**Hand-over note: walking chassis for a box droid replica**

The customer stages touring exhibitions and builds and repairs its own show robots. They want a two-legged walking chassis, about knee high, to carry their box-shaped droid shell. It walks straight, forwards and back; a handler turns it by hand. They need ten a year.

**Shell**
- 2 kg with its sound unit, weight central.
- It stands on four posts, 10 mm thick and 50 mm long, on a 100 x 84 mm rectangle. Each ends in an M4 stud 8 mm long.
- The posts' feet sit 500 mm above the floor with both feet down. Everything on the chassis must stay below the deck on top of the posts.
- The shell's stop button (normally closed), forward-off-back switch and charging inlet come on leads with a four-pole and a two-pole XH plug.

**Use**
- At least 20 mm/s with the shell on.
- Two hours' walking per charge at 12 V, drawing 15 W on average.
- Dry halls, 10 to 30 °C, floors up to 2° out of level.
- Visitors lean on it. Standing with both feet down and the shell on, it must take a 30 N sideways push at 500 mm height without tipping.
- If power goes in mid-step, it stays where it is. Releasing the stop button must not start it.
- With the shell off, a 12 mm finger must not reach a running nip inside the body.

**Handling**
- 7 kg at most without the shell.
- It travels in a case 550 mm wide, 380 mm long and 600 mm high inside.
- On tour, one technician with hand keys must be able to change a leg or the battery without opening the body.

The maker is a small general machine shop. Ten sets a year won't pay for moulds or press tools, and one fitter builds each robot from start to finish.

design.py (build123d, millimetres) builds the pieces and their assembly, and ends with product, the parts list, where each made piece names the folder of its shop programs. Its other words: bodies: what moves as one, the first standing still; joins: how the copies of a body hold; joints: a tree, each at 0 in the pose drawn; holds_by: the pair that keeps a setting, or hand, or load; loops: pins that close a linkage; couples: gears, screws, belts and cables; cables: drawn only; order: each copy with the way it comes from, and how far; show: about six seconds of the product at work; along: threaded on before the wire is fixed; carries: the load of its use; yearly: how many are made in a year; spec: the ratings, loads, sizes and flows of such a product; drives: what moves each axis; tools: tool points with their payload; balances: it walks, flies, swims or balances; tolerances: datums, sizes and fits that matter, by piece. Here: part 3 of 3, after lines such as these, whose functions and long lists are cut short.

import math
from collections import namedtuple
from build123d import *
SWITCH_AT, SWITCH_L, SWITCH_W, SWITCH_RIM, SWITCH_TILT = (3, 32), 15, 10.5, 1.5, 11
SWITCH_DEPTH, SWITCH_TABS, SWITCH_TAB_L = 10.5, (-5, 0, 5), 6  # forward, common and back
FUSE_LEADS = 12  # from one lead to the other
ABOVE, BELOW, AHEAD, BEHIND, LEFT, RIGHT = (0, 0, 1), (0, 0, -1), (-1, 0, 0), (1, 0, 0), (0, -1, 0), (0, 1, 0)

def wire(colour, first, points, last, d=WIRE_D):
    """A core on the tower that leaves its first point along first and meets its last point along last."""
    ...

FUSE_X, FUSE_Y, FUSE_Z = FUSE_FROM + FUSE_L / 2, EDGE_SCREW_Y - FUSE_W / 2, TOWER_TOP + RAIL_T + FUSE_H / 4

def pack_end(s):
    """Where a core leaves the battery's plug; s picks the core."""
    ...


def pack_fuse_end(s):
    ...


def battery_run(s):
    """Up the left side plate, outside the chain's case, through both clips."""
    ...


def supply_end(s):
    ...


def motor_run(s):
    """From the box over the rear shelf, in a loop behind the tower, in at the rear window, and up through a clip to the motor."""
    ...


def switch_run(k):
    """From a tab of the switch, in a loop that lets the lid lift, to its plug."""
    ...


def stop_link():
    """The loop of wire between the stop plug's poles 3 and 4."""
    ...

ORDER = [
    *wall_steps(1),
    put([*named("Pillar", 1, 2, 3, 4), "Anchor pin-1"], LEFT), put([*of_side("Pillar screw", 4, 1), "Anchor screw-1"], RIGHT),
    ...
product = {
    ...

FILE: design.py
    # 12 V, 2.4 A at most: battery, 7.5 A fuse beside its plug, red core, 3 A fuse on the top rail, supply socket, stop socket, relays; the black core goes straight to the supply socket.
    # The first fuse guards the lead, the second the board and what is plugged into it. The lead has no loose loop: the pack is unplugged through the rear window before it comes out.
    # The rocker springs back to off, so the bare chassis walks only while someone holds it.
    # 11 V and 5 V, 35 mA: from the rocker (forward, off, back), for one relay's coil, the timer that sets the speed and the comparators. With the rocker off, the board takes 0.02 mA.
    # Motor: two changeover relays (6 A, which bears its braking current) pick its direction and a MOSFET chops it, through the motor socket and the looped lead. All cores are 1 mm2, those of switch and stop plug 0.34 mm2.
    # The board holds the motor to 2.4 A. Over 1.5 A for 0.8 s, as in a jam, a latch stops it; the rocker's other side then backs the drive out, under the same limits.
    # Stop: the stop socket's poles 3 and 4 cut the 12 V rail ahead of relays and rocker. That, a pulled plug or a pack under 8.8 V sets the same latch.
    # Only putting the switch to off clears it, so neither releasing the stop nor plugging in starts the motor.
    # The bare chassis has a wire loop in the stop plug. The shell's panel has a normally closed stop button and a second forward-off-back switch, whose lead takes that plug's place; the rocker stays off.
    # The pack is charged where it sits, 12.6 V and 1 A, through the charge socket and both fuses; the shell's panel has an inlet on a lead to that socket.
    # There are no sensors, encoders, fans or separate brakes.
    "cables": [
        wire("red", BEHIND, [pack_end(1), (2, -18, 298), (16, -29, 294), pack_fuse_end(-1)], BELOW),
        wire("red", ABOVE, [pack_fuse_end(1), (41, -35, 292), *battery_run(1), (45, -24, 484), (FUSE_X + 7, 12, 504), (FUSE_X + FUSE_LEADS / 2, FUSE_Y, FUSE_Z)], RIGHT),
        wire("red", LEFT, [(FUSE_X - FUSE_LEADS / 2, FUSE_Y, FUSE_Z), (18, 14, 513), (-16, -2, 522), supply_end(1)], AHEAD),
        wire("black", BEHIND, [pack_end(-1), (4, -21, 294), (26, -27, 287), (44, -32, 290), *battery_run(-1), (42, -32, 494), (4, -14, 519), supply_end(-1)], AHEAD),
        wire("red", BEHIND, motor_run(-1), ABOVE),
        wire("black", BEHIND, motor_run(1), ABOVE),
        *[switch_run(k) for k in range(len(SWITCH_TABS))], stop_link(),
    ],
    "order": ORDER,
    "show": [{"move": {"switch": SWITCH_TILT}, "seconds": 0.5}, {"move": {"crank": 180}, "seconds": 5, "steady": True}, {"move": {"switch": 0}, "seconds": 0.5}],
    "spec": {"grams": 6000, "volts": 12, "watts": 15, "run_hours": 2, "loads": [{"joint": "crank", "newton_metres": 1.8}]},
}
